We need a computer chassis for factories and labs that stands on a desk or hangs on a wall. Integrators fit their own ATX or micro ATX board, up to seven full-length PCI cards, one 5.25 inch optical drive and three 3.5 inch drives. The optical drive and two of the 3.5 inch places have to open to the front. The back needs places for one 25-pin and two 9-pin D-sub ports. We ship it with a 400 W ATX supply, 150 x 86 mm and up to 175 mm long. Plan on 3,000 a year.

It goes on shelves that allow 225 mm wide, 360 high and 550 deep, counting everything that sticks out except feet and plugs. One person lifts it, so 14 kg at most with the supply and four drives in. Leave room for a 60 mm processor cooler. Technicians must be able to reach the processor with the supply still connected. Nearby machines shake it at up to 0.5 g, and the drives must keep running and the cards stay in their sockets. Rooms are dusty, 0 to 40 C. With 300 W of heat inside, the air should leave no more than 20 degrees warmer than the room. Filter changes must need no tools, and the vents must keep out the 12 mm test finger of IEC 60529.

From the front, nobody should get at the drives, the power and reset switches or the two USB ports without a key, but two status lamps must always be visible. Our existing feet and wall brackets take M4 screws, three to a row at 166 mm spacing front to back. The rows are 159 mm apart underneath and 279 mm apart on the left side. Aim for a build cost of about 120 euros without supply and drives, and keep tooling money low.

---

## What the brief adds up to

The fixed contents are a 305 x 244 mm board, 312 mm cards, a 150 x 86 x 175 mm supply and a 202 mm optical drive. The load cases are:

- **Hanging on the wall.** 14 kg is 137 N, acting about 100 mm out from the left side. The bracket rows are 279 mm apart, so the upper three screws share 137 x 100 / 279 = 49 N of pull, or 16 N each. Board, cards and shaking add to this.
- **Shaking.** Gravity plus 0.5 g makes 1.5 times the weight of each hung part, and more where it resonates.
- **Heat.** 300 W must leave in filtered air.

## Fitting the supply into 360 mm of height

| Choice | Alternative | Why it loses | Chosen |
|---|---|---|---|
| Supply position | above the board | 305 + 86 = 391 mm, over 360 | over the processor and the board's lower half |
| | ahead of the cards | cards 312 + supply 175 + fan and filter 42.5 + front panels 13 + bracket flange 11.4 = 554 mm, over 550; turned across or upright, its inlet would face a side or the roof | |
| Supply mount | bracket that lifts out | the supply must be unplugged or propped up by its leads | cradle on two pivots |
| Drives | cage bolted to the floor | the full 0.5 g reaches the disks | cage on six rubber grommets |
| Front | moulded bezel | a 30,000 euro mould adds 10 euros to each of the first 3,000 | folded sheet |
| Side cover | screws all round | needs a tool for every filter change | three hooks, two thumb screws |

The cards take the upper rear, the supply the lower rear, the drives the lower front and the fan the upper front. The body is 200 mm wide. The board's underside is at x = 12 and the supply's inner face at x = 96. Less a 1.6 mm board, that leaves 82 mm for socket, processor and cooler.

## A supply that swings out with its leads on

The cradle turns 90 degrees about a vertical axis at its inner rear corner. A post in a curved slot, 45 mm from the axis, ends the swing. Two screws lock the cradle shut, one at the top rail and one at the bottom rail. It runs on 2.5 mm nylon washers, so it clears the bottom rail.

Cradle and supply weigh about 2.5 kg, with their centre about 95 mm from the axis. With pivots 157 mm apart, the upper one takes 25 x 95 / 157 = 15 N sideways. The rear panel is cut away below this pivot, so a brace is spot welded across its step.

The card hold-down bar is screwed to the cradle and swings away with it. Its notches take rubber pads, supplied as accessories, that press the cards into their sockets. A guide at the front takes the end retainers of full-length cards in 2.4 mm grooves.

## Drives on rubber

The cage with four drives weighs about 3 kg: 2.25 kg of drives and 0.7 kg of sheet. Four grommets stand on floor posts under a damper plate, and two more hold a tab at the top, so that the cage can't tip. No rigid screw bypasses the rubber. The cage drops over four sloping tongues on the plate and slides forward until they wedge its floor down. Two screws then hold it to the plate, and two more go through the tab's grommets.

The drive front and the bay covers have 1.25 mm of room above and below in the front wall, which is all the cage may sway there.

## Dusty air and a filter changed by hand

A 120 mm fan rated at 135 m3/h in free air blows over the cards. Behind mesh, grille and filter I expect 60 to 70 m3/h, still to be tested. At 65 m3/h the air carries 65 / 3600 x 1.2 x 1005 = 22 W/K, so 300 W warms it by about 14 K.

The grille has 432 holes of 5 x 5 mm, or 10,800 mm2. The rear vents add up to about 3,100 mm2, and the supply draws air out too.

With the cover off, the filter slides out sideways by a sprung grip. This bares the fan's blades to a finger; a guard on their inlet side isn't in the model yet and must be added. The fan sits in a drawer held by one screw.

## A front that locks but shows its lamps

A fixed band carries the lock and both lamps. Below it, a door covers drives, switches and USB ports. It drops forward on two pivots, and two straps stop it at 90 degrees. A quarter turn of the key drops the cam into a slot in a steel tongue on the door, 4.5 mm past the tongue's upper face. A magnetic push latch holds the unlocked door and throws it 6 mm out when pressed, so it needs no handle.

## Sheet thickness, set by the lift

Supply and drives take 4.1 kg of about 12 kg. Most of the other 8 kg is sheet, at 1 and 1.2 mm. At 1.5 mm throughout it would gain nearly 3 kg and pass 14 kg. Thin sheet holds few threads, so screw holes are extruded into collars: 2.1 mm deep, four turns of M3.

| Pieces | Material | Process | What it asks of the shape |
|---|---|---|---|
| Shell | DX51D zinc-coated steel, 1.2 mm | turret punch, brake, powder | two bends, bare laps for earthing |
| Rails, front wall, side cover, intake panel | DX51D, 1 mm | punch or laser, brake, powder | 1 mm inside radius, reliefs at flange ends |
| Rear panel, brace, cradle with supply plate and strip, cage, damper plate, fan holder and guard, card guide, bar, door frame | DX51D, 1 mm | punch or laser, brake | no paint; room for the brake's tools |
| Slot blank, 21,000 a year | DC01 steel, 0.8 mm | progressive die, nickel | one repeated outline on a carrier |
| Bay cover, 6,000 a year | DX51D, 1 mm | progressive die | plain U |
| Front band, door face | aluminium 5052-H32, 1 mm | punch, brake, anodise | open corners |
| Lock cam | S235 steel, 3 mm | laser, zinc | flat |
| Cover hooks, 9,000 a year | spring stainless 301, 0.8 mm | laser, forming | 3.2 mm inside radius |
| Filter frame | ABS | injection mould | 2 mm walls, 1 degree draft |
| Filter pad, intake mesh | foam, fabric | steel-rule die | flat blanks |

Dies pay only for the small pieces used in numbers. The filter frame is the one moulding.

## Bought parts

The main ones are the supply, fan, lock, latch, lamps, switches, USB lead, grommets, clinch posts, captive thumb screws, straps and screws. The supply must have two tapped holes in its side for the strip that holds its inner end.

## Order of assembly

1. Clinch the posts; spot weld shell, rails and front wall.
2. Fit latch, switches, USB lead, card guide, intake panel, band and door.
3. Screw down the damper plate, then slide in the loaded cage.
4. Slide in fan drawer and filter.
5. Build supply, cradle and bar onto the rear panel, and screw the panel in.
6. Set the cover on, slide it 9 mm forward and tighten the thumb screws.

## Check against the brief

| Target | Verdict |
|---|---|
| 225 x 360 x 550 mm | met: 200 x 320.4 x 492, over lock and thumb screws |
| 14 kg | met by estimate: about 12 kg; to be weighed |
| Board, seven cards, four drives, D-sub places | met: nine ATX posts and three micro ATX positions, seven slots at 20.32 mm, three knock-outs |
| Supply up to 175 mm, 400 W | 175 mm fits; open until the buyer confirms the side holes, which the ATX standard doesn't call for. Without them the strip must change |
| 60 mm cooler | met under the supply: 82 mm less about 8 mm for socket and processor is 74 mm. The cradle's rear corner leaves 62 mm, so check any cooler that reaches under it |
| Processor reached with supply connected | met; the leads need slack, routed clear of the cooler |
| 0.5 g, drives and cards | to be tested, including cage sway; first work out the cage's resonance from the grommets' stiffness |
| 20 K at 300 W, rooms to 40 C | to be tested; estimate 14 K. A dusty filter must still pass 45 m3/h for 20 K, and the supply's rating in 60 C air must be confirmed |
| Filter without tools | met by thumb screws and sprung grip, but not with the cover's sealing screw in |
| 12 mm finger at vents | met: widest opening 5 mm |
| Key at the front, lamps visible | met |
| Feet and brackets | met: M4 threads on the given rows |
| 120 euros | not costed; folded sheet, one mould and two small dies serve it, but parts and labour must be added up before release |

Weak spots:

- **The open cradle is not a shelf.** Pushing it against its stop may start to bend the rear panel at about 25 N, an estimate to be tested. Laying the case on its left side doesn't spare it: the cradle then leans on the post in its slot with about 25 x 50 / 45 = 28 N. This stays open; the panel or its brace must be made stiffer.
- **Fitting a board means taking the drive cage out**, because the optical drive's plugs overhang the board's edge.
- **The key guards only the front.** The side cover opens by hand, though its flange has a hole for a sealing screw.
- **A fan change means unplugging its leads** at the board.

design.py (build123d, millimetres) builds the pieces and their assembly, and ends with product, the parts list, where each made piece names the folder of its shop programs. Its other words: bodies: what moves as one, the first standing still; joins: how the copies of a body hold; joints: a tree, each at 0 in the pose drawn; after: joints that move first; holds_by: the pair that keeps a setting, or hand, or load; stops: copies that meet at the end of a range; followers: pushed along until they touch; cables: drawn only; order: each copy with the way it comes from, and how far; show: about six seconds of the product at work; comes_out: pulls right out; slings: cloth or cord fast to two bodies; bends: pressed aside as the other moves; part_of: the larger machine; limbs: a latch, tab or flap that bends as part of its piece; yearly: how many are made in a year; spec: the ratings, loads, sizes and flows of such a product; turn: leaves its place by turning. Part 1 of 3:

FILE: design.py
"""Air comes in through the fine mesh of the upper front, passes filter, fan and cards, and leaves by the rear vents and the supply.
Key, feet, wall brackets and card pads are accessories.
The sheet pieces share the case's origin: its front, left, lower corner."""
import math

from build123d import *


UP, DOWN, LEFT, RIGHT, FORE, AFT = (0, 0, 1), (0, 0, -1), (-1, 0, 0), (1, 0, 0), (0, -1, 0), (0, 1, 0)
CUT = Mode.SUBTRACT
ABOVE, BELOW = (Align.CENTER, Align.CENTER, Align.MIN), (Align.CENTER, Align.CENTER, Align.MAX)

# Sheet and its forms
T, SHELL_T, R = 1, 1.2, 1  # thicknesses, inside radius
BEND = T + R
RELIEF = 2
LAP = 13  # flange for a screw or spot weld
COLLAR_H, CLEAR, SINK_DEPTH = 1.1, 3.4, 0.7  # a collar holds four turns of M3, all that the sheet gives
SINK_D, FAN_SINK_D = 5.6, 6.6
BRIDGE_L, BRIDGE_W, BRIDGE_H = 16, 4, 2
UNC, UNC_PITCH, UNC_L = 3.5, 0.794, 4.76  # 6-32 UNC x 3/16

# Frame
WIDTH, DEPTH, HEIGHT = 200, 480, 320
SHELL_W, SIDE, ROOF = 183, 198, HEIGHT - SHELL_T
RAIL_X, RAIL_LIP, LIP_START = 172.5, 5.8, 33
TOP_LIP_GAP, BOTTOM_LIP_END = (323, 382), 262
FRONT, POST_EDGE, POST_LOW, POST_TOP = 13, 25, 21, 158  # front wall; its return flanges
CORNER_Z, CORNER_EDGE = 300, 23
COVER_OFF, COVER_SLIDE, COVER_TOP = 356, 9, HEIGHT + 0.4  # it slides forward into its hooks, with room for paint over the rails
THUMB_X, THUMB_Z, THUMB_HOLE, THUMB_TRAVEL, THUMB_THREAD = 191, (250, 90), 5.6, 4.5, 3.3
CLIP_W, CLIP_T, CLIP_R = 10, 0.8, 3.2
CLIP_PATH = [(-24, CLIP_T / 2), (-10, CLIP_T / 2), (-5, 3.4), (5, 1.9), (8, 3.8)]  # from the edge of the front wall's flange and the cover's face

# Front
PANEL_X, PANEL_SCREW_Y = WIDTH - SIDE, 7.5
DOOR_Z, BAND_Z, INTAKE_Z = (6.5, 134.5), (135.7, 173.5), 174
DOOR_SCREW_Y, DOOR_SCREW_Z, BAND_SCREW_Z, HINGE_Z = 6.5, (24.5, 109), 165.5, 11
PIVOT_D, PIVOT_L, PLAY, DOOR_PLAY = 4, 3, 0.2, 0.4
LUG_X, LUG_R = PANEL_X + T - DOOR_PLAY + PIVOT_L, 4
STRAP_X, STRAP_WALL_Z, STRAP_DOOR_Z, STRAP_W, STRAP_T = (28, 186), 103, 119, 6, 0.8
LOCK_X, LOCK_Z, LOCK_D, LOCK_FLAT, LOCK_L, LOCK_HEAD, LOCK_SQUARE = 33, 152, 12, 10.6, 16, 16, 6
CAM_L, CAM_W, CAM_T, CAM_PLAY = 23, 12, 3, 0.6
CAM_Y = LOCK_L + PLAY
TONGUE_X, TONGUE_END, DOOR_DROP = (23, 57), 25, 5  # the door goes in low, under the cam
LATCH_X, LATCH_Z, LATCH_D, LATCH_L, LATCH_PUSH, LATCH_THROW = 68, 126, 8, 24, 1.5, 6
LATCH_STROKE = LATCH_PUSH + 1  # the latch trips at its push and has overtravel; the shut door stands this far off the front wall
DOOR_D, WAVE_T, NYLON_T = FRONT - LATCH_STROKE, 0.5, 0.8
LAMP_X, LAMP_D, LAMP_L = (143, 168), 6, 12
BADGE_AT, BADGE_W, BADGE_H, BADGE_T = (172, 0, 18.5), 36, 8, 0.5
CONTROL_X, BUTTON_Z, BUTTON_D, BUTTON_TRAVEL, USB_Z, USB_PITCH = 17, (40, 66), 12, 1.5, 104, 42
INTAKE_TAB_X, INTAKE_TAB_Z, INTAKE_TAB_W = (65, 120), 164, 16
MESH_T, GRILLE_Z, GRILLE_HOLE, GRILLE_PITCH, GRILLE = 0.5, 243, 5, 7, (24, 18)  # 10800 mm2 open behind the mesh

# ATX board, shield window and PCI slots
SLOT_WALL, PORT_WALL, SHELF_X, STEP_Z, IO_WALL_X = 464, 478, 122, 162.3, 80
REAR = PORT_WALL + T
POST_D, POST_L, STUD_D, STUD_L, PIN_L, CLINCH = 7, 12, 4.2, 4, 8, 0.1
DATUM_Y, DATUM_Z = SLOT_WALL + T - 12.27, 298.5  # ATX hole A
ATX_HOLES = [(0, 0), (0, 124.46), (22.86, 281.94), *[(a, b) for a in (154.94, 227.33) for b in (0, 124.46, 281.94)]]
MICRO_HOLES = [(0, 78.74), (154.94, 58.42), (154.94, 78.74)]  # micro ATX B, R and S: their posts screw in, and stay out under a full-size board
SHIELD_X, SHIELD_TOP, SHIELD_W, SHIELD_H = POST_L - 2.24, DATUM_Z - 131.98, 44.45, 158.75  # ATX shield window
SLOT_PITCH, SLOT_X, SLOT_W = 20.32, (16, 108), 14
SLOT_Z = [178.5 + k * SLOT_PITCH for k in range(7)]
BLANK_T, BLANK_L, BLANK_W, BLANK_TIP, BLANK_TIP_L, BLANK_FLANGE, BLANK_JOG = 0.8, 120, 18.4, 10.2, 7.3, 11.4, 3  # PCI bracket
BLANK_SCREW_Y, BLANK_SCREW_Z, BLANK_HOLE, POCKET_X = 5.08, -7.3, 4.42, 6  # PCI bracket
CARD_Z = [z - 7.2 for z in SLOT_Z]  # a PCI card lies on its screw's side of the slot
VENT_L, VENT_W, VENT_PITCH, VENT_X, VENT_Z, VENTS = 20, 3.4, 7, 137.5, 174, 20
PORT_X, PORTS = 162, [(207.5, 42, 47.04), (257.5, 20, 24.99), (293, 20, 24.99)]  # D-sub 25 and 9: height, cut-out, screw pitch
PORT_W, PORT_EAR, PORT_VENT_Z = 12, 4.4, (VENT_Z, 237)
IO_VENT_L, IO_VENT_W, IO_VENT_PITCH, IO_VENT_AT, IO_VENTS, IO_FLANGE_Z = 18, 4.5, 6.5, (66.5, 84), 22, (9, 145)
BRACE_X, BRACE_Z, HOOD_ROOM = (66, 165), (90, 171.5), 18  # the room takes a card's plug with a 16 mm D-sub or DVI hood
EAR_Z, EAR_TOP, EAR_X, SPARE_Z = 169.5, 177, 186, 184.5

# Fan, filter and card guide
FAN_X, FAN_Z, FAN_S, FAN_T, FAN_P, FAN_BORE, FAN_HUB = 100, 237, 120, 25, 105, 115.6, 42
HOLDER_Y, HOLDER_FACE_Z, HOLDER_SCREW_AT, HOLDER_PLAY = 32, (168, 310), (46, 173), 0.4
GRIP_Z, GRIP_X, GRIP_Y = (212, 263), 191, (58.5, 65.5)
FILTER_W, FILTER_H, FILTER_D, FILTER_Z, FILTER_WALL, FILTER_RIB, FILTER_FILLET, PAD_T = 130, 124, 17.5, 234, 2, 2, 0.6, 6
CATCH_L, CATCH_W, BARB_AT, BARB_L, BARB_W, BARB_H = 23, 16, 18, 4, 6, 1.1  # the filter's sprung grip
DUCT_Z = (FILTER_Z - FILTER_H / 2 - T, FILTER_Z + FILTER_H / 2 + FILTER_RIB + HOLDER_PLAY + T)
PAD_SIZE, PAD_R = (FILTER_W - 2 * FILTER_WALL + 1, FILTER_H - 2 * FILTER_WALL + 1), 3
GUIDE_X, GUIDE_Y, GUIDE_Z = 181, (60, 120), (166, 307)
GUIDE_HOLES, GUIDE_NOTCH_Z = [(74, 302.5), (99, 302.5)], 185
GROOVE_X, GROOVE_L, GROOVE_GAP, GROOVE_H = 70, 96, 2.4, 6  # for the retainers of full-length PCI cards

# Drive cage: 5.25 inch and 3.5 inch bays
CAGE_X, CAGE_Y, CAGE_Z, CAGE_STEP, CAGE_NOTCH = 180, (16, 189), (14, 150.6), 61, (60, 117)
BAY_X, BAY_PLAY = CAGE_X - T, 0.3  # the cage is welded round a gauge, which sets this play
ODD_W, ODD_H, ODD_L, ODD_Y, ODD_Z = 146, 41.3, 202, 15, 17
ODD_HOLES = [(47.4, 21.9), (126.6, 10), (47.4, 10), (126.6, 21.9)]  # SFF-8551
DISK_W, DISK_H, DISK_L, DISK_Y, DISK_Z = 101.6, 26.1, 147, 51, (63.5, 94, 122.2)
DISK_HOLES = [(16.9, 6.35), (118.5, 6.35), (76.9, 6.35), (91, 9.2)]
ODD_WALL, DISK_WALL = BAY_X - ODD_W - BAY_PLAY - T, BAY_X - DISK_W - BAY_PLAY - T
BAY_COVER_Y, BAY_COVER_H, BAY_SCREW_Y = 11, 25, 24
SPARE_HOLES, JIG_HOLES, TOP_HOLE = [(96, 68), (96, 98.5)], [(72, 143), (107, 143)], (171, 156)
FOOT_Y, FOOT_W, FOOT_SCREW_Z, PLATE_LUG_W, PLATE_LUG_TOP = (47.5, 140.5), 33, 13, 15, 18
DAMPER_D, DAMPER_NECK, DAMPER_BORE, DAMPER_LOW, DAMPER_HIGH = 15, 10, 7, 5, 2.2
FLOOR_SHOULDER, TAB_SHOULDER = 5, 8
PLATE_X, PLATE_Y, PLATE_Z = 40, (26, 197), SHELL_T + DAMPER_LOW
HOOK_PITCH, HOOK_W, HOOK_L, HOOK_H, HOOK_WINDOW = 60, 14, 23, 9.3, 14
HOOKS = [(x, y) for x in (80, 135) for y in (75, 75 + HOOK_PITCH)]
TAB_Y, TAB_Z, TAB_STEP, TAB_DAMPER_Y, TAB_DAMPER_Z, TAB_HOLE_Z = (60, 118), (138, 184), 149, (70, 108), 174, 158.5
TAB_PAD, TAB_PAD_R, TAB_PAD_H = 16, 3, 1

# Supply cradle and hold-down bar
SWING_X, SWING_Y, SWING, STOP_R = 90, 471, 90, 45
SWING_POST_L, LOW_WASHER, TOP_WASHER, SEAL_LAP = 5, 2.5, 1.5, 4  # the cradle rides over rail and M4 x 6 bracket screws
CRADLE_Y, CRADLE_Z, CHEEK_Y, CHEEK_X = (297, PORT_WALL - R), (SHELL_T + T + LOW_WASHER, 160.5), 283, 97
CRADLE_WINDOW, CRADLE_NOTCH = (402, 82, 106, 110), (325, 10)
STRIP_Y, STRIP_W, STRIP_Z, STRIP_EAR = 338, 18, (43, 126), 21
STRIP_EAR_Z, STRIP_SCREW_Z = (29.5, 139.5), (57, 112)
CRADLE_HOLES = [*[(472, z) for z in STRIP_EAR_Z], *[(STRIP_Y + 3, z) for z in STRIP_SCREW_Z]]
CHEEK_HOLES = [(111, 291), (173, 291), (103, 306), (103, 336), (164.5, 276), (173.5, 276)]
PSU_X, PSU_Z, PSU_W, PSU_H, PSU_L = 96, CRADLE_Z[0] + T + BRIDGE_H, 86, 150, 175
PSU_HOLES = [(6, 6), (6, 144), (70, 144), (80, 30)]  # ATX supply
BAR_X, BAR_Y, BAR_W, BAR_FLANGE, BAR_SCREW_Z, BAR_LUG_W, BAR_LUG_TOP, BAR_SET = (147, 182), 347, 26, 15, 168.5, 14, 174, 0.8
NOTCH_Y, NOTCH_D, NOTCH_MOUTH, NOTCH_Z = 20.5, 9, 5, [z + 7.8 for z in SLOT_Z]
LOCK_SCREW_X, LOCK_SCREW_PEGS, FOOT_LOCK_AT = 189, (-10.5, 10.5), (189, 290)
BAR_GAP, SEAT_D, SEAT_H = 0.3, 8, LOW_WASHER - PLAY

# Leads and their header plugs, which wait on the floor for the user's board
PANEL_PLUG_X, FAN_PLUG_X, USB_PLUG_X, PLUG_Y, PLUG_L, PLUG_H, PIN_PITCH = 12, 24, 37, 203, 14, 5, 2.54
SUPPLY_PLUG_X, CPU_PLUG_X, SUPPLY_PLUG_Y, SUPPLY_PLUG_H, POWER_PITCH = 48, 84, 255, 10, 4.2
TAG_X, TAG_L, SWITCH_L, USB_L, LOOM_Z, CABLE_CLIP_AT = 1.5, 5, 18, 22, 161, (16, 165, SHELL_T)


def seats(way, points):
    """Places of screws and the like: where the head bears, with z toward the head."""
    return [Location(Plane(p, z_dir=way)) for p in points]


INTAKE_TOP = seats(UP, [(WIDTH / 2, 19.5, HEIGHT)])
INTAKE_LOW = seats(FORE, [(x, FRONT - T, INTAKE_TAB_Z) for x in INTAKE_TAB_X])
BAND_SCREWS = seats(LEFT, [(PANEL_X, PANEL_SCREW_Y, BAND_SCREW_Z)]) + seats(RIGHT, [(SIDE, PANEL_SCREW_Y, BAND_SCREW_Z)])
DOOR_SCREWS = [s for way, x in ((LEFT, PANEL_X), (RIGHT, SIDE)) for s in seats(way, [(x, DOOR_SCREW_Y, z) for z in DOOR_SCREW_Z])]
DOOR_PIVOTS = seats(LEFT, [(LUG_X, PANEL_SCREW_Y, HINGE_Z)]) + seats(RIGHT, [(WIDTH - LUG_X, PANEL_SCREW_Y, HINGE_Z)])
STRAP_STUDS = seats(AFT, [(x, T, STRAP_DOOR_Z) for x in STRAP_X])
STRAP_WALL = seats(FORE, [(x, FRONT - STRAP_T, STRAP_WALL_Z) for x in STRAP_X])
STRAP_DOOR = [s * Pos(0, 0, STUD_L + STRAP_T) for s in STRAP_STUDS]
LOCK = Plane((LOCK_X, 0, LOCK_Z), DOWN, FORE).location
LAMPS = [Plane((x, 0, LOCK_Z), RIGHT, FORE).location for x in LAMP_X]
LATCH = Plane((LATCH_X, FRONT, LATCH_Z), RIGHT, FORE).location
BUTTONS = [Plane((CONTROL_X, FRONT, z), RIGHT, FORE).location for z in BUTTON_Z]
USB_SCREWS = seats(FORE, [(CONTROL_X, FRONT, USB_Z + k * USB_PITCH / 2) for k in (-1, 1)])
HOLDER_PINS = seats(RIGHT, [(0, HOLDER_Y + 8, z) for z in (195, 280)])
HOLDER_SCREW = seats(RIGHT, [(GUIDE_X + T, *HOLDER_SCREW_AT)])
FAN_BACK = HOLDER_Y + T + FAN_T
FAN = Plane((FAN_X, FAN_BACK, FAN_Z), RIGHT, FORE).location
FAN_SCREWS, GUARD_SCREWS = (seats(way, [(FAN_X + a * FAN_P / 2, y, FAN_Z + b * FAN_P / 2) for a in (-1, 1) for b in (-1, 1)])
                            for way, y in ((FORE, HOLDER_Y), (AFT, FAN_BACK + T)))
FILTER = Plane((FAN_X, HOLDER_Y - PLAY, FILTER_Z), RIGHT, FORE).location
FILTER_STOP = Plane((FAN_X - (FILTER_W + BRIDGE_W) / 2, HOLDER_Y, FILTER_Z), UP, FORE).location
FILTER_KEY = Plane((GUIDE_X - 14, HOLDER_Y - 7, DUCT_Z[1] - T), RIGHT, DOWN).location
GUIDE_TOP = seats(UP, [(x, GUIDE_Y[1] + 9, HEIGHT) for x in (37, 158)])
GUIDE_LEFT = seats(LEFT, [(0, GUIDE_Y[1] + 8, z) for z in (185, 280)])
REAR_SCREW_Y = 472
SWING_POSTS = seats(UP, [(x, SWING_Y, SHELL_T) for x in (SWING_X, SWING_X + STOP_R)])  # the cradle's lower pivot and open stop
STOP_POST = seats(UP, [(CHEEK_X - STUD_D / 2, FOOT_LOCK_AT[1], 0)])  # stops it shut, with its screw holes in line
REAR_SCREWS = [*seats(UP, [(x, REAR_SCREW_Y, HEIGHT) for x in (22.5, 87.5, 134, 168)]),
               *seats(LEFT, [(0, REAR_SCREW_Y, z) for z in (20, 150)]),
               *seats(DOWN, [(x, SWING_Y, 0) for x in (22.5, SWING_X, SWING_X + STOP_R)])]  # the last two go into the swing posts
BRACKET_Y = (74, 240, 406)
BRACKET_HOLES = seats(DOWN, [(x, y, 0) for x in (10, 169) for y in BRACKET_Y]) + seats(LEFT, [(0, y, z) for z in (10, 289) for y in BRACKET_Y])
POSTS, MICRO_POSTS = (seats(RIGHT, [(0, DATUM_Y - a, DATUM_Z - b) for a, b in pattern]) for pattern in (ATX_HOLES, MICRO_HOLES))
POCKETS = [Plane((POCKET_X, SLOT_WALL, z), UP, FORE).location for z in SLOT_Z]
BLANK_SCREWS = seats(RIGHT, [(SHELF_X + BLANK_T, SLOT_WALL + BLANK_SCREW_Y, z + BLANK_SCREW_Z) for z in SLOT_Z])
FLOOR_POSTS = seats(UP, [(x, y, 0) for x in (56, 164) for y in (45, 175)])
TAB_SCREWS = seats(RIGHT, [(GUIDE_X, y, TAB_DAMPER_Z) for y in TAB_DAMPER_Y])
DAMPERS = [s * Pos(0, 0, SHELL_T) for s in FLOOR_POSTS] + TAB_SCREWS
FOOT_SCREWS = seats(RIGHT, [(CAGE_X + T, y, FOOT_SCREW_Z) for y in FOOT_Y])
ODD_RIGHT, ODD_LEFT = (seats(way, [(x, ODD_Y + y, ODD_Z + z) for y, z in ODD_HOLES[:2]]) for way, x in ((RIGHT, CAGE_X), (LEFT, ODD_WALL)))
DISK_RIGHT = seats(RIGHT, [(CAGE_X, DISK_Y + DISK_HOLES[k][0], z + DISK_HOLES[k][1]) for z, used in zip(DISK_Z, ((0, 1), (0, 1, 3), (0, 1, 2))) for k in used])
DISK_LEFT = seats(LEFT, [(DISK_WALL, DISK_Y + y, z + up) for z in DISK_Z for y, up in DISK_HOLES[:2]])
BAY_Z = [z + DISK_H / 2 for z in DISK_Z[:2]]
BAY_RIGHT, BAY_LEFT = (seats(way, [(x, BAY_SCREW_Y, z) for z in BAY_Z]) for way, x in ((RIGHT, CAGE_X), (LEFT, DISK_WALL)))
CRADLE_PIVOT = seats(UP, [(SWING_X, SWING_Y, CRADLE_Z[1])])
TOP_LOCK = seats(UP, [(LOCK_SCREW_X, BAR_Y, ROOF)])
FOOT_LOCK = seats(UP, [(*FOOT_LOCK_AT, CRADLE_Z[0] + T)])
FOOT_SEAT = Pos(*FOOT_LOCK_AT, SHELL_T + T)
BAR_SCREWS = seats(RIGHT, [(BAR_X[0] + T, BAR_Y - NOTCH_Y, BAR_SCREW_Z), (BAR_X[1], BAR_Y, BAR_SCREW_Z)])
PSU_RESTS = [Plane((x, y, CRADLE_Z[0] + T), AFT, UP).location for x in (108, 170) for y in (320, 445)]
PSU_SCREWS = seats(AFT, [(PSU_X + x, PORT_WALL, PSU_Z + z) for x, z in PSU_HOLES])
STRIP_EARS = seats(RIGHT, [(SIDE, STRIP_Y - 3, z) for z in STRIP_EAR_Z])
STRIP_SCREWS = seats(RIGHT, [(PSU_X + PSU_W + T, STRIP_Y + 3, z) for z in STRIP_SCREW_Z])
PSU_THREADS = [*seats(AFT, [(x, 0, z) for x, z in PSU_HOLES]), *[Pos(-PSU_X - T, T - PORT_WALL, -PSU_Z) * s for s in STRIP_SCREWS]]
CLIPS = [Plane((WIDTH - T, y, z), FORE, LEFT).location for y, z in ((POST_EDGE, 40), (POST_EDGE, 140), (CORNER_EDGE, CORNER_Z + 6.5))]
THUMBS = seats(AFT, [(THUMB_X, REAR + PLAY + T, z) for z in THUMB_Z])


# Sheet-metal features; each works on the piece that is being built
def across(axis, at):
    """The sketch plane square to an axis: (y, z), (x, z) or (x, y)."""
    return {"X": Plane.YZ.offset(at), "Y": Plane.XZ.offset(-at), "Z": Plane.XY.offset(at)}[axis]


def around(middle, size):
    return middle - size / 2, middle + size / 2


def fold(axis, span, *path, t=T, r=R):
    """Sheet bent at right angles along a path, the metal on the path's left, over a span of the axis."""
    face = [Vector(p) for p in path]
    left = [Vector(0, 0, t).cross((b - a).normalized()) for a, b in zip(face, face[1:])]
    back = [p + a + b for p, a, b in zip(face, [Vector(), *left], [*left, Vector()])]
    with BuildSketch(across(axis, sum(span) / 2)) as section:
        Polygon(*face, *back[::-1], align=None)
        for p, q, a, b in zip(face[1:], back[1:], left, left[1:]):
            for corner, radius in zip((q, p) if a.cross(b).Z > 0 else (p, q), (r, r + t)):
                fillet(section.vertices().sort_by_distance(corner)[0], radius)
    extrude(section.sketch, (span[1] - span[0]) / 2, both=True)


def block(x, y, z, mode=Mode.ADD):
    """A plate or a notch between limits."""
    with Locations((x[0], y[0], z[0])):
        Box(x[1] - x[0], y[1] - y[0], z[1] - z[0], align=Align.MIN, mode=mode)


def holes(places, d=CLEAR, under=0, t=T):
    """Holes in the sheet that lies so far under the seats."""
    with Locations(*places), Locations((0, 0, -under)):
        Cylinder(d / 2, t, align=BELOW, mode=CUT)


def countersinks(places, d=SINK_D, t=T):
    with Locations(*places):
        CounterSinkHole(d / 2 - SINK_DEPTH, d / 2, t, 90)


def collars(places, under, thread=3, t=T, h=COLLAR_H):
    """Extruded and tapped holes in the sheet that lies so far under the seats."""
    with Locations(*places), Locations((0, 0, -under)):
        Cylinder((thread + t) / 2, t + h, align=BELOW)
        Cylinder(thread / 2, t + h, align=BELOW, mode=CUT)


def bridges(places):
    """Lanced straps."""
    for drop, mode in ((0, Mode.ADD), (T, CUT)):
        with BuildSketch(*[Plane(p * Plane.XZ.location) for p in places]) as strap:
            with Locations((0, -drop)):
                Trapezoid(BRIDGE_L, BRIDGE_H, 45, align=(Align.CENTER, Align.MIN))
        extrude(strap.sketch, BRIDGE_W / 2, both=True, mode=mode)

# The frame: shell, rails and front wall are spot welded
def make_shell():
    with BuildPart() as shell:
        fold("Y", (0, DEPTH), (SHELL_W, HEIGHT), (0, HEIGHT), (0, 0), (SHELL_W, 0), t=SHELL_T)
        holes(seats(LEFT, [(0, PANEL_SCREW_Y, z) for z in (HINGE_Z, BAND_SCREW_Z)]), 8, t=SHELL_T)  # ways in for the door pivot and band screw
        holes(POSTS, POST_D - CLINCH, -SHELL_T, SHELL_T)
        holes(FLOOR_POSTS + MICRO_POSTS + HOLDER_PINS + STOP_POST, STUD_D - CLINCH, -SHELL_T, SHELL_T)
        countersinks(INTAKE_TOP + GUIDE_TOP + GUIDE_LEFT + REAR_SCREWS, t=SHELL_T)
        collars(BRACKET_HOLES, 0, 4, SHELL_T, 0.9)  # M4, for the accessory feet or wall brackets
    return shell.part


def make_top_rail():
    with BuildPart() as rail:
        block((RAIL_X, SIDE - BEND), (FRONT + 0.5, REAR), (ROOF - T, ROOF))
        for span in ((LIP_START, TOP_LIP_GAP[0]), (TOP_LIP_GAP[1], REAR)):
            fold("Y", span, (SIDE, ROOF - RAIL_LIP), (SIDE, ROOF), (SHELL_W, ROOF))
        block((RAIL_X, RAIL_X + 3), (SLOT_WALL, REAR), (ROOF - T, ROOF), CUT)  # room for the rear panel's flange
        countersinks(TOP_LOCK)
        holes([Pos(0, y) * TOP_LOCK[0] for y in LOCK_SCREW_PEGS], 3)
    return rail.part


def make_bottom_rail():
    with BuildPart() as rail:
        block((RAIL_X, SIDE - BEND), (FRONT + 0.5, REAR), (SHELL_T, SHELL_T + T))
        fold("Y", (LIP_START, BOTTOM_LIP_END), (SHELL_W, SHELL_T), (SIDE, SHELL_T), (SIDE, SHELL_T + RAIL_LIP))
        block((SIDE - BEND, SIDE), (BOTTOM_LIP_END + RELIEF, REAR), (SHELL_T, SHELL_T + T))
        for drop, mode in ((0, Mode.ADD), (T, CUT)):  # an embossed seat for the cradle's foot, over a clinch nut
            with Locations(FOOT_SEAT * Pos(0, 0, -drop)):
                Cone(SEAT_D / 2 + SEAT_H, SEAT_D / 2, SEAT_H, align=ABOVE, mode=mode)
        holes([FOOT_SEAT], STUD_D - CLINCH, -SEAT_H)
    return rail.part


def make_front_wall():
    x0, x1, back = LUG_X + BEND, WIDTH - LUG_X - BEND, FRONT + T
    window, low, high = FILTER_W - 8, DUCT_Z[0] - T, DUCT_Z[1] + HOLDER_PLAY + T
    with BuildPart() as wall:
        block((x0, x1), (FRONT, back), (SHELL_T + BEND, ROOF - BEND))
        block((SHELL_T + 0.5, x0), (FRONT, back), (INTAKE_Z, ROOF - BEND - 1))  # these two part the fan's suction side from the case
        block((x1, SIDE), (FRONT, back), (INTAKE_Z, CORNER_Z - RELIEF))
        fold("X", (x0, RAIL_X - 1), (FRONT, LAP), (FRONT, SHELL_T), (FRONT + LAP, SHELL_T))
        for span in ((x0, WIDTH / 2 - LAP), (WIDTH / 2 + LAP, RAIL_X - 1)):
            fold("X", span, (FRONT + LAP, ROOF), (FRONT, ROOF), (FRONT, CORNER_Z))
        fold("Z", (POST_LOW, POST_TOP), (SHELL_T, FRONT + LAP), (SHELL_T, FRONT), (x0, FRONT))
        for span, edge in (((POST_LOW, POST_TOP), POST_EDGE), ((CORNER_Z, ROOF - BEND), CORNER_EDGE)):
            fold("Z", span, (x1, FRONT), (SIDE, FRONT), (SIDE, edge))
        for x, span, tip in ((LUG_X, around(HINGE_Z, 2 * LUG_R), PANEL_SCREW_Y), (PANEL_X + T, around(BAND_SCREW_Z, 11), 2.5)):  # lugs of door and band
            fold("Z", span, (WIDTH - x, tip), (WIDTH - x, back), (x, back), (x, tip))
        with Locations(*DOOR_PIVOTS):
            Cylinder(LUG_R, T, align=BELOW)
        block(around(FAN_X, window), (FRONT, back), (low - RELIEF, high + RELIEF), CUT)  # the fan holder slides between this window's lips
        fold("X", around(FAN_X, window - 2 * RELIEF), (back, low - 4), (back, low), (back + 8, low))
        fold("X", around(FAN_X, window - 2 * RELIEF), (back + 8, high), (back, high), (back, high + 4))
        block(around(WIDTH / 2, 10), (FRONT, back), (ROOF - BEND - 1, ROOF), CUT)  # room for the intake panel's collar
        with BuildSketch(across("Y", back)):  # openings behind the front panels
            with Locations((FAN_X + FILTER_W / 2 + BARB_AT - BARB_L / 2, FILTER_Z)):
                Rectangle(BARB_L + 2 * HOLDER_PLAY, BARB_W + 2)
            with Locations((BAY_X - ODD_W / 2, ODD_Z + ODD_H / 2)):
                Rectangle(ODD_W + 5, ODD_H + 3.5)
            with Locations(*[(BAY_X - DISK_W / 2, z) for z in BAY_Z]):
                Rectangle(DISK_W + 3, BAY_COVER_H + 2.5)
            with Locations((sum(TONGUE_X) / 2, DOOR_Z[1] - T - DOOR_DROP / 2)):
                Rectangle(TONGUE_X[1] - TONGUE_X[0] + 2, DOOR_DROP + 4)
            with Locations((LOCK_X, LOCK_Z)):
                Circle(LOCK_D / 2 + 1)
            with Locations(*[(x, LOCK_Z) for x in LAMP_X]):
                Circle(LAMP_D / 2 + 1)
            with Locations((CONTROL_X, USB_Z)):
                Rectangle(8, 32)
        extrude(amount=T, mode=CUT)
        holes(BUTTONS, BUTTON_D + PLAY)
        holes([LATCH], LATCH_D + PLAY)
        holes(USB_SCREWS)
        holes(STRAP_STUDS, 7, -FRONT)  # ways in for the straps' screws
        collars(STRAP_WALL, STRAP_T)
        collars(BAND_SCREWS + INTAKE_LOW, T)
        collars(DOOR_PIVOTS, 0)
    return wall.part


def make_rear_panel():
    low, top, relief = STEP_Z + BEND, ROOF - BEND, IO_WALL_X - BEND - 1
    with BuildPart() as panel:
        fold("Z", (low, top), (SHELL_T + 0.5, SLOT_WALL), (SHELF_X, SLOT_WALL), (SHELF_X, PORT_WALL), (SIDE - BEND, PORT_WALL))
        fold("Z", (SHELL_T + BEND, low - RELIEF), (SHELL_T, REAR), (SHELL_T, SLOT_WALL), (IO_WALL_X, SLOT_WALL))
        block((SHELL_T + BEND, IO_WALL_X), (SLOT_WALL, SLOT_WALL + T), (low - RELIEF, low))
        block((relief, IO_WALL_X), (SLOT_WALL, SLOT_WALL + T), (0, IO_FLANGE_Z[1] + RELIEF), CUT)
        fold("Z", IO_FLANGE_Z, (IO_WALL_X - 5, SLOT_WALL), (IO_WALL_X, SLOT_WALL), (IO_WALL_X, PORT_WALL - 1))  # stiffens the edge by the pivots
        block((EAR_X - 1, SIDE), (PORT_WALL, REAR), (low, EAR_TOP + RELIEF), CUT)
        fold("Z", (EAR_TOP + RELIEF, ROOF - RAIL_LIP - 1), (EAR_X, PORT_WALL), (SIDE - T, PORT_WALL), (SIDE - T, REAR - 5.5))
        fold("X", (5, SHELF_X - 4), (REAR, ROOF), (SLOT_WALL, ROOF), (SLOT_WALL, top - 1))
        fold("X", (SHELF_X + 4, RAIL_X + 2), (REAR, top - 1), (REAR, ROOF), (REAR - LAP, ROOF))
        fold("X", (SHELF_X + 4, EAR_X - 3), (SLOT_WALL, STEP_Z), (REAR, STEP_Z), (REAR, low + 1))
        fold("X", (IO_WALL_X + 3, SHELF_X - 4), (SLOT_WALL, low + 1), (SLOT_WALL, STEP_Z), (REAR, STEP_Z))  # upper pivot lug
        fold("X", (5, relief), (SLOT_WALL, 5), (SLOT_WALL, SHELL_T), (REAR, SHELL_T))
        block((relief, RAIL_X - 1), (SLOT_WALL + BEND, REAR), (SHELL_T, SHELL_T + T))  # lower pivot arm
        with BuildSketch(across("Y", SLOT_WALL + T)):
            with Locations(*[(sum(SLOT_X) / 2, z) for z in SLOT_Z]):
                Rectangle(SLOT_X[1] - SLOT_X[0], SLOT_W)
            with Locations((SHIELD_X, SHIELD_TOP)):
                Rectangle(SHIELD_W, SHIELD_H, align=(Align.MIN, Align.MAX))
            with Locations(IO_VENT_AT), GridLocations(0, IO_VENT_PITCH, 1, IO_VENTS):
                SlotOverall(IO_VENT_L, IO_VENT_W)
        extrude(amount=T, mode=CUT)
        with BuildSketch(across("Y", REAR)):
            for z, length, pitch in PORTS:  # knock-outs, each on two ties, with a slot to prise it by
                with Locations((PORT_X, z)):
                    RectangleRounded(PORT_W, length, 2.5)
                    SlotCenterToCenter(pitch, PORT_EAR, rotation=90)
                    RectangleRounded(PORT_W - 2.4, length - 2.4, 1.3, mode=CUT)
                    Rectangle(PORT_W, 1.2, mode=CUT)
                    SlotOverall(8, 2, rotation=90)
            with Locations(*[(VENT_X, VENT_Z + k * VENT_PITCH) for k in range(VENTS)], *[(PORT_X, z) for z in PORT_VENT_Z]):
                SlotOverall(VENT_L, VENT_W)
        extrude(amount=T, mode=CUT)
        bridges(POCKETS)
        holes(CRADLE_PIVOT, PIVOT_D + PLAY, CRADLE_Z[1] - STEP_Z - T)
        holes(SWING_POSTS, STUD_D - CLINCH, -T)
        collars(REAR_SCREWS[:-2], SHELL_T)
        collars(BLANK_SCREWS, BLANK_T)
        collars(seats(AFT, [(THUMB_X, REAR, z) for z in (THUMB_Z[0], SPARE_Z)]), 0)
    return panel.part


def make_pivot_brace():
    """Spot welded to the rear panel's edge flange and port wall. It joins them into one beam past the upper pivot"""
    (left, right), (low, top), flange, web = BRACE_X, BRACE_Z, IO_WALL_X - T, (REAR, REAR + T)
    with BuildPart() as brace:
        fold("Z", (low, IO_FLANGE_Z[1]), (flange, SLOT_WALL + BEND + 1), (flange, REAR + T), (left, REAR + T))
        block((left, flange - BEND - 1), web, (IO_FLANGE_Z[1], top))
        block((left, right), web, (STEP_Z, top))
        fillet(brace.edges().filter_by(Axis.Y).filter_by(lambda e: e.is_interior).sort_by(Axis.Z)[-1], 3)
        with BuildSketch(across("Y", web[1])), Locations((SHELF_X / 2, SLOT_Z[0])):  # clears the plugs in the first slot
            RectangleRounded(SHELF_X, HOOD_ROOM, 3)
        extrude(amount=T, mode=CUT)
    return brace.part


def make_slot_blank():
    """About the middle of the corner that it lies over."""
    half, tip, shoulder = BLANK_W / 2, BLANK_TIP / 2, -BLANK_L + BLANK_TIP_L
    with BuildPart() as blank:
        fold("Z", around(-BLANK_JOG, BLANK_W), (-4, -BLANK_T), (BLANK_T, -BLANK_T), (BLANK_T, BLANK_FLANGE), t=BLANK_T)
        with BuildSketch(across("Y", 0)):
            Polygon((-BLANK_L, -tip), (shoulder, -tip), (shoulder + half - tip, -half), (-7, -half), (-4, -half - BLANK_JOG),
                    (-4, half - BLANK_JOG), (-7, half), (shoulder + half - tip, half), (shoulder, tip), (-BLANK_L, tip), align=None)
        extrude(amount=BLANK_T)
        holes(seats(RIGHT, [(BLANK_T, BLANK_SCREW_Y, BLANK_SCREW_Z)]), BLANK_HOLE, t=BLANK_T)
    return blank.part


def make_side_cover():
    rear = REAR + PLAY + T
    with BuildPart() as cover:
        fold("Y", (0, rear - BEND), (SHELL_W, 0), (WIDTH, 0), (WIDTH, COVER_TOP), (SHELL_W, COVER_TOP))
        fold("Z", (3, HEIGHT - 3), (WIDTH, PORT_WALL - 5), (WIDTH, rear), (EAR_X - 1, rear))
        holes(THUMBS, THUMB_HOLE - CLINCH)
        holes(seats(AFT, [(THUMB_X, rear, EAR_Z)]))  # for an optional sealing screw
    return cover.part


def make_cover_clip():
    """A sprung hook that slides behind the front wall's flange; it can't come out until the thumb screws do"""
    with BuildPart() as clip:
        with BuildSketch(Plane.XZ):
            with BuildLine():
                FilletPolyline(*CLIP_PATH, radius=CLIP_R + CLIP_T / 2)
            trace(line_width=CLIP_T)
        extrude(amount=CLIP_W / 2, both=True)
    return clip.part


# The front
def make_intake_panel():
    """The grille that carries the mesh."""
    left, right, low, top = PANEL_X + MESH_T, SIDE - MESH_T, INTAKE_Z + MESH_T, ROOF - MESH_T
    with BuildPart() as panel:
        fold("X", (left + BEND, right - BEND), (FRONT, top), (MESH_T, top), (MESH_T, low), (FRONT, low))
        fold("Z", (low + BEND + 0.5, top - BEND - 0.5), (left, FRONT), (left, MESH_T), (right, MESH_T), (right, FRONT))
        block(around(WIDTH / 2, INTAKE_TAB_W), (FRONT, FRONT + LAP), (top - T, top))
        for x in INTAKE_TAB_X:
            block(around(x, INTAKE_TAB_W + 2 * RELIEF), (FRONT - BEND - 1, FRONT), (low, low + T), CUT)
            fold("X", around(x, INTAKE_TAB_W), (5, low), (FRONT - T, low), (FRONT - T, INTAKE_TAB_Z - 5))
        holes(INTAKE_LOW)
        collars(INTAKE_TOP, SHELL_T + MESH_T)
        with BuildSketch(across("Y", MESH_T + T)), Locations((FAN_X, GRILLE_Z)), GridLocations(GRILLE_PITCH, GRILLE_PITCH, *GRILLE):
            Rectangle(GRILLE_HOLE, GRILLE_HOLE)
        extrude(amount=T, mode=CUT)
    return panel.part


def make_intake_mesh():
    """Woven screen, 60% open, wrapped round the panel's four returns."""
    edge = MESH_T + BEND
    with BuildPart() as mesh:
        fold("X", (PANEL_X + edge, SIDE - edge), (FRONT, ROOF), (0, ROOF), (0, INTAKE_Z), (FRONT - 3, INTAKE_Z), t=MESH_T, r=BEND)
        fold("Z", (INTAKE_Z + edge + 0.5, ROOF - edge - 0.5), (PANEL_X, FRONT), (PANEL_X, 0), (SIDE, 0), (SIDE, FRONT), t=MESH_T, r=BEND)
        block(around(WIDTH / 2, INTAKE_TAB_W), (FRONT, FRONT + LAP), (ROOF - MESH_T, ROOF))
        holes(INTAKE_TOP, under=SHELL_T, t=MESH_T)
    return mesh.part


def make_front_band():
    with BuildPart() as band:
        fold("X", (PANEL_X + BEND, SIDE - BEND), (8, BAND_Z[1]), (0, BAND_Z[1]), (0, BAND_Z[0]), (8, BAND_Z[0]))
        fold("Z", (BAND_Z[0] + BEND + 0.5, BAND_Z[1] - BEND - 0.5), (PANEL_X, FRONT), (PANEL_X, 0), (SIDE, 0), (SIDE, FRONT))
        with BuildSketch(Plane(LOCK)):
            Circle((LOCK_D + PLAY) / 2)
            Rectangle(2 * LOCK_D, LOCK_FLAT + PLAY, mode=Mode.INTERSECT)
        extrude(amount=-T, mode=CUT)
        holes(LAMPS, LAMP_D + PLAY)
        countersinks(BAND_SCREWS)
    return band.part


def make_door_face():
    with BuildPart() as face:
        fold("X", (PANEL_X + BEND, SIDE - BEND), (DOOR_D, DOOR_Z[1]), (0, DOOR_Z[1]), (0, DOOR_Z[0]))
        fold("Z", (HINGE_Z + 5, DOOR_Z[1] - BEND - 0.5), (PANEL_X, DOOR_D), (PANEL_X, 0), (SIDE, 0), (SIDE, DOOR_D))
        countersinks(DOOR_SCREWS)
    return face.part


def make_door_frame():
    """Behind the door face"""
    top = DOOR_Z[1] - T
    with BuildPart() as frame:
        for high, edge in ((top - BEND, DOOR_D), (HINGE_Z + LUG_R, PANEL_SCREW_Y + LUG_R)):  # the flanges are deeper round the pivots
            fold("Z", (DOOR_Z[0], high), (PANEL_X + T, edge), (PANEL_X + T, T), (SIDE - T, T), (SIDE - T, edge))
        fold("X", TONGUE_X, (TONGUE_END, top), (T, top), (T, top - 5))
        fillet(frame.edges().filter_by(Axis.Z).group_by(Axis.Y)[-1], 3)
        block((LOCK_X - CAM_W / 2 - 1, LOCK_X + CAM_L - 4), (CAM_Y - 1, CAM_Y + CAM_T + CAM_PLAY), (top - T, top), CUT)  # the cam drops in here
        holes(DOOR_PIVOTS, PIVOT_D + PLAY, DOOR_PLAY - PIVOT_L)
        holes(STRAP_STUDS, STUD_D - CLINCH, -T)
        collars(DOOR_SCREWS, T)
    return frame.part


def make_lock_cam():
    """"""
    with BuildPart() as cam:
        with BuildSketch():
            with Locations(((CAM_L - CAM_W / 2) / 2, 0)):
                RectangleRounded(CAM_L + CAM_W / 2, CAM_W, 3)
            Rectangle(LOCK_SQUARE + PLAY, LOCK_SQUARE + PLAY, mode=CUT)
        extrude(amount=-CAM_T)
    return cam.part


def make_badge():
    with BuildPart() as badge:
        Box(BADGE_W, BADGE_T, BADGE_H, align=(Align.CENTER, Align.MAX, Align.CENTER))
    return badge.part

# Cooling
def make_fan_holder():
    """A drawer: with its one screw out, the grip pulls it, fan and filter through the open side."""
    (low, high), back, left, face, edge = DUCT_Z, HOLDER_Y + T, SHELL_T + 0.5, (GUIDE_X, GUIDE_X + T), GRIP_Y[0] + T
    with BuildPart() as holder:
        fold("Z", (low + BEND, high - BEND), (left, back + LAP), (left, HOLDER_Y), (face[1], HOLDER_Y), (face[1], edge))
        block((0, 4), (HOLDER_Y, back + LAP), (low, FAN_Z - FAN_S / 2 + 2), CUT)  # passes the card guide's arm
        block(face, (back + 3, edge), HOLDER_FACE_Z)
        block(face, (edge - BEND - 1, edge), (GRIP_Z[0] - RELIEF, GRIP_Z[1] + RELIEF), CUT)
        fold("Z", GRIP_Z, (face[1], edge - 5), (face[1], GRIP_Y[0]), (GRIP_X, GRIP_Y[0]), (GRIP_X, GRIP_Y[1]))
        fold("X", (4, GUIDE_X - BEND), (FRONT + T + 0.5, low), (back, low), (back, high), (FRONT + T + 0.5, high))  # the filter runs between these
        holes(seats(FORE, [(FAN_X, HOLDER_Y, FAN_Z)]), FAN_BORE)
        holes(HOLDER_PINS, STUD_D + HOLDER_PLAY, -left - T)
        bridges([FILTER_STOP, FILTER_KEY])
        countersinks(FAN_SCREWS, FAN_SINK_D)
        countersinks(HOLDER_SCREW)
    return holder.part


def make_fan_guard():
    """Cut from flat sheet, with its screws sunk flush, so that the drawer passes the card guide"""
    with BuildPart() as guard:
        with BuildSketch():
            Circle(FAN_BORE / 2)
            for r in range(56, 20, -7):
                Circle(r, mode=CUT)
                Circle(r - 5)
            with PolarLocations(0, 2, start_angle=45, angular_range=180):
                Rectangle(FAN_P * math.sqrt(2), 3)
            with GridLocations(FAN_P, FAN_P, 2, 2):
                Circle(5.5)
        extrude(amount=-T)
        countersinks([FAN.inverse() * s for s in GUARD_SCREWS], FAN_SINK_D)
    return guard.part


def make_filter_frame():
    """A drawer with a ring-and-spoke floor. Only with its rib up and forward does it pass the holder's key"""
    end, rim = FILTER_W / 2, (FILTER_D - FILTER_WALL, FILTER_D)
    with BuildPart() as frame:
        with BuildSketch(Plane.XY.offset(FILTER_D)):
            Rectangle(FILTER_W, FILTER_H)
        extrude(amount=-FILTER_D, taper=1)
        with BuildSketch(Plane.XY.offset(FILTER_D)):
            Rectangle(FILTER_W - 2 * FILTER_WALL, FILTER_H - 2 * FILTER_WALL)
        extrude(amount=FILTER_WALL - FILTER_D, taper=1, mode=CUT)
        block((2 - end, end - 2), (FILTER_H / 2 - 1, FILTER_H / 2 + FILTER_RIB), rim)
        block((end - 1, end + CATCH_L), around(0, CATCH_W), rim)
        with BuildSketch(Plane.XY.offset(rim[0])), Locations((end + CATCH_L - FILTER_WALL / 2, 0)):
            Rectangle(FILTER_WALL, CATCH_W)
        extrude(amount=-7, taper=1)
        fillet(frame.edges().filter_by(lambda e: e.is_interior and e.length > CATCH_W / 2), FILTER_FILLET)
        with BuildSketch(Plane((end + BARB_AT, 0, FILTER_D), RIGHT, FORE)):  # clicks into the front wall; a finger bends the grip aft to free it
            Polygon((-BARB_L, 0), (0, 0), (0, BARB_H), align=None)
        extrude(amount=BARB_W / 2, both=True)
        with BuildSketch() as grille:
            for r in (58, 42, 26):
                Circle(r)
                Circle(r - 14, mode=CUT)
            with PolarLocations(0, 4, angular_range=180):
                Rectangle(FAN_S, FILTER_WALL, mode=CUT)
            fillet(grille.vertices(), FILTER_FILLET)
        extrude(amount=FILTER_WALL, mode=CUT)
    return frame.part


def make_filter_pad():
    """Cut over size, so that it grips in the frame"""
    with BuildPart() as pad:
        with BuildSketch():
            RectangleRounded(*PAD_SIZE, PAD_R)
        extrude(amount=PAD_T)
    return pad.part


def make_card_guide():
    front, rear = GUIDE_Y
    face, grooves, opening = (GUIDE_X - T, GUIDE_X), around(GROOVE_X, GROOVE_L), GROOVE_GAP + 2 * (T + GROOVE_H)
    with BuildPart() as guide:
        fold("Z", GUIDE_Z, (GUIDE_X, front), (GUIDE_X, rear), (SHELL_T + T, rear), (SHELL_T + T, rear + LAP + 1))
        fold("X", (20, RAIL_X - 4), (rear + LAP + 2, ROOF), (rear - T, ROOF), (rear - T, GUIDE_Z[1]))
        block(face, (HOLDER_Y + 6, front), (GUIDE_Z[0], FAN_Z - FAN_S / 2 - 0.5))  # an arm behind the fan holder
        block((GUIDE_X - 4, GUIDE_X), (rear - 4, rear), (GUIDE_Z[0], GUIDE_NOTCH_Z), CUT)
        block(around(GROOVE_X, GROOVE_L + 12), (rear - T, rear), (CARD_Z[0] - opening / 2 - 2, GUIDE_Z[0]))
        for z in CARD_Z:  # two lanced lips take each card's end, and the air passes beside them
            block(grooves, (rear - T, rear), around(z, opening), CUT)
            block(grooves, (rear - T, rear + GROOVE_H), around(z, GROOVE_GAP + 2 * T))
            block(grooves, (rear, rear + GROOVE_H), around(z, GROOVE_GAP), CUT)
        with BuildSketch(across("Y", rear)), Locations((149, FAN_Z)):  # air window
            RectangleRounded(44, FAN_S, 5)
        extrude(amount=T, mode=CUT)
        holes(seats(RIGHT, [(GUIDE_X, y, z) for y, z in GUIDE_HOLES]), 4)
        collars(TAB_SCREWS, 0)
        collars(GUIDE_TOP + GUIDE_LEFT, SHELL_T)
        collars(HOLDER_SCREW, T)
    return guide.part


# The drive cage and its suspension
def make_cage_body():
    """Floor, stepped left wall and top."""
    floor, top = CAGE_Z
    wedge = floor + T / 2 - PLATE_Z + T / math.sqrt(2) - HOOK_L / 2
    with BuildPart() as cage:
        fold("Y", CAGE_Y, (CAGE_X - BEND, top), (DISK_WALL, top), (DISK_WALL, CAGE_STEP), (ODD_WALL, CAGE_STEP), (ODD_WALL, floor), (CAGE_X - BEND - 1, floor))
        block((DISK_WALL, CAGE_X), (CAGE_Y[0], CAGE_NOTCH[0]), (CAGE_NOTCH[1], top), CUT)
        for x, y in HOOKS:  # each window's rear edge wedges under the slope of a tongue
            block(around(x, HOOK_W + 2), (y + wedge - HOOK_WINDOW, y + wedge), (floor, floor + T), CUT)
        for y in FOOT_Y:
            block((CAGE_X - 7, CAGE_X), around(y, 8), (floor, floor + T), CUT)  # room for the screws
        with BuildSketch(across("Z", floor)), Locations((105, 98)), GridLocations(0, HOOK_PITCH, 1, 3):  # air windows
            RectangleRounded(120, 28, 5)
        with BuildSketch(across("X", DISK_WALL)), Locations((119, 106)):
            RectangleRounded(76, 70, 5)
        extrude(amount=T, mode=CUT)
        holes(DISK_LEFT, UNC + 0.5)
        holes(ODD_LEFT + BAY_LEFT + seats(UP, [(*TOP_HOLE, top)]))
    return cage.part


def make_cage_side():
    low, top, wall = CAGE_Z[0] - T, CAGE_Z[1] - T, (BAY_X, CAGE_X)
    feet = [around(y, FOOT_W) for y in FOOT_Y]
    with BuildPart() as side:
        block(wall, CAGE_Y, (low + BEND, CAGE_NOTCH[1]))
        fold("Y", (CAGE_NOTCH[0], CAGE_Y[1]), (CAGE_X, CAGE_NOTCH[1]), (CAGE_X, top), (CAGE_X - 16, top))
        for span in ((CAGE_Y[0], feet[0][0] - RELIEF), (feet[0][1] + RELIEF, feet[1][0] - RELIEF), (feet[1][1] + RELIEF, CAGE_Y[1])):
            fold("Y", span, (CAGE_X - 16, low), (CAGE_X, low), (CAGE_X, low + 5))
        for span in feet:
            block(wall, span, (PLATE_Z + BEND, low + BEND))
            block(wall, (span[1] - 7, span[1]), (PLATE_Z + T, PLATE_Z + BEND))  # stands on the plate, with the screw hole in line
        holes(BAY_RIGHT + seats(RIGHT, [(CAGE_X, ODD_Y + y, ODD_Z + z) for y, z in ODD_HOLES]))
        holes(DISK_RIGHT, UNC + 0.5)
        holes(seats(RIGHT, [(CAGE_X, y, z) for y, z in SPARE_HOLES + JIG_HOLES]) + seats(UP, [(*TOP_HOLE, top)]))
        collars(FOOT_SCREWS, T)
    return side.part


def make_cage_tab():
    face = GUIDE_X + DAMPER_LOW + T + TAB_PAD_H
    with BuildPart() as tab:
        fold("Y", TAB_Y, (CAGE_X + T, TAB_Z[0]), (CAGE_X + T, TAB_STEP), (face, TAB_STEP), (face, TAB_Z[1]))
        for lift, mode in ((0, Mode.ADD), (T, CUT)):  # sunk pads for the dampers; they stop short of the edges
            with BuildSketch(across("X", face - T + lift)), Locations(*[(y, TAB_DAMPER_Z) for y in TAB_DAMPER_Y]):
                RectangleRounded(TAB_PAD + 2 * TAB_PAD_H, TAB_PAD + 2 * TAB_PAD_H, TAB_PAD_R + TAB_PAD_H)
            extrude(amount=-TAB_PAD_H, taper=45, mode=mode)
        holes(TAB_SCREWS, DAMPER_NECK, -DAMPER_LOW - T)
        holes(seats(RIGHT, [(CAGE_X + T, y, z) for y, z in JIG_HOLES] + [(face, y, TAB_HOLE_Z) for y in TAB_DAMPER_Y]))
    return tab.part


def make_bay_cover():
    """"""
    with BuildPart() as cover:
        fold("Z", around(0, BAY_COVER_H), (-DISK_W, 20), (-DISK_W, 0), (0, 0), (0, 20))
        collars(seats(LEFT, [(-DISK_W, BAY_SCREW_Y - BAY_COVER_Y, 0)]) + seats(RIGHT, [(0, BAY_SCREW_Y - BAY_COVER_Y, 0)]), 0)
    return cover.part


def make_damper_plate():
    edge, middle = CAGE_X + T, PLATE_Z + T / 2
    with BuildPart() as plate:
        fold("Y", PLATE_Y, (PLATE_X, CAGE_Z[0]), (PLATE_X, PLATE_Z), (edge, PLATE_Z))
        fillet(plate.edges().filter_by(Axis.Z).group_by(Axis.X)[-1], 3)
        for y in FOOT_Y:
            block((edge - BEND - 1, edge), around(y, PLATE_LUG_W + 2 * RELIEF), (PLATE_Z, PLATE_Z + T), CUT)
            fold("Y", around(y, PLATE_LUG_W), (edge - 5, PLATE_Z), (edge, PLATE_Z), (edge, PLATE_LUG_TOP))
        fillet(plate.edges().filter_by(Axis.X).group_by(Axis.Z)[-1].group_by(Axis.X)[-1], 3)
        with Locations(*[(x, y, middle) for x, y in HOOKS]):  # tongues that catch the cage's floor
            Box(HOOK_W, HOOK_L, T, mode=CUT)
        with BuildSketch(*[Plane((x, y - HOOK_L / 2, middle), AFT, RIGHT) for x, y in HOOKS]):
            with BuildLine():
                FilletPolyline((-1, 0), (0, 0), (HOOK_H, HOOK_H), (HOOK_L - HOOK_H * (math.sqrt(2) - 1), HOOK_H), radius=T)
            trace(line_width=T)
        extrude(amount=HOOK_W / 2, both=True)
        holes(FLOOR_POSTS, DAMPER_NECK, -PLATE_Z - T)
        holes(FOOT_SCREWS)
    return plate.part


# The swing-out supply
def make_cradle():
    (front, rear), (low, top), root = CRADLE_Y, CRADLE_Z, SIDE - BEND
    with BuildPart() as cradle:
        fold("Y", CRADLE_Y, (root - 1, low), (SIDE, low), (SIDE, top), (root - 1, top))
        with BuildSketch(across("Z", low), across("Z", top - T)) as cheeks:
            Polygon((root, front), (root, rear), (SWING_X - 6, rear), (SWING_X - 6, SWING_Y - STOP_R - 8), (CHEEK_X, 389), (CHEEK_X, CHEEK_Y), (160, CHEEK_Y), (160, CHEEK_Y - 12),
                    (178, CHEEK_Y - 12), (178, CHEEK_Y), (EAR_X, CHEEK_Y), (EAR_X, front), align=None)
            fillet(cheeks.vertices().sort_by_distance((SWING_X, SWING_Y))[0], 6)
            fillet(cheeks.vertices().group_by(Axis.Y)[0], 2)
            with Locations(*CHEEK_HOLES):
                Circle(CLEAR / 2, mode=CUT)
        extrude(amount=T)
        block((root, SIDE), (front, CRADLE_NOTCH[0]), (low, CRADLE_NOTCH[1]), CUT)
        block((EAR_X, root), (CHEEK_Y, front), (low, low + T))
        for span in ((low + 3, THUMB_Z[1] - 7), (THUMB_Z[1] + 7, top - 3)):
            fold("Z", span, (SIDE, rear - 5), (SIDE, REAR), (EAR_X, REAR))
        block((EAR_X, root), (PORT_WALL, REAR), (low + 3, EAR_TOP))
        block((SIDE - T, SIDE), (rear - 3, rear), around(THUMB_Z[1], 14), CUT)
        with BuildSketch(across("X", SIDE - T)):
            with Locations(CRADLE_WINDOW[:2]):
                RectangleRounded(*CRADLE_WINDOW[2:], 8)
            with Locations(*CRADLE_HOLES):
                Circle(CLEAR / 2)
        extrude(amount=T, mode=CUT)
        with BuildSketch(across("Z", top - T)), Locations((141.5, 421)):
            RectangleRounded(67, 78, 5)
        with BuildSketch(across("Z", low)):  # pivot hole and stop slot
            SlotArc(CenterArc((SWING_X, SWING_Y), STOP_R, 1, -SWING - 1, mode=Mode.PRIVATE), STUD_D + PLAY)
            with Locations((SWING_X, SWING_Y)):
                Circle((STUD_D + PLAY) / 2)
        extrude(amount=T, mode=CUT)
        for x, y, _ in (s.position for s in BAR_SCREWS):  # lugs for the bar, cut from the upper cheek
            block((x - 18, x + 1), around(y, BAR_LUG_W + 2 * RELIEF), (top - T, top), CUT)
            fold("Y", around(y, BAR_LUG_W), (x - 2 * T, BAR_LUG_TOP), (x - 2 * T, top - T), (x + 2, top - T))
        bridges(PSU_RESTS)
        countersinks(STRIP_EARS)
        holes(FOOT_LOCK, CLEAR + 0.8)
        collars(BAR_SCREWS, T)
        collars(CRADLE_PIVOT + seats(AFT, [(THUMB_X, REAR, z) for z in (THUMB_Z[1], EAR_Z)]), 0)
    return cradle.part
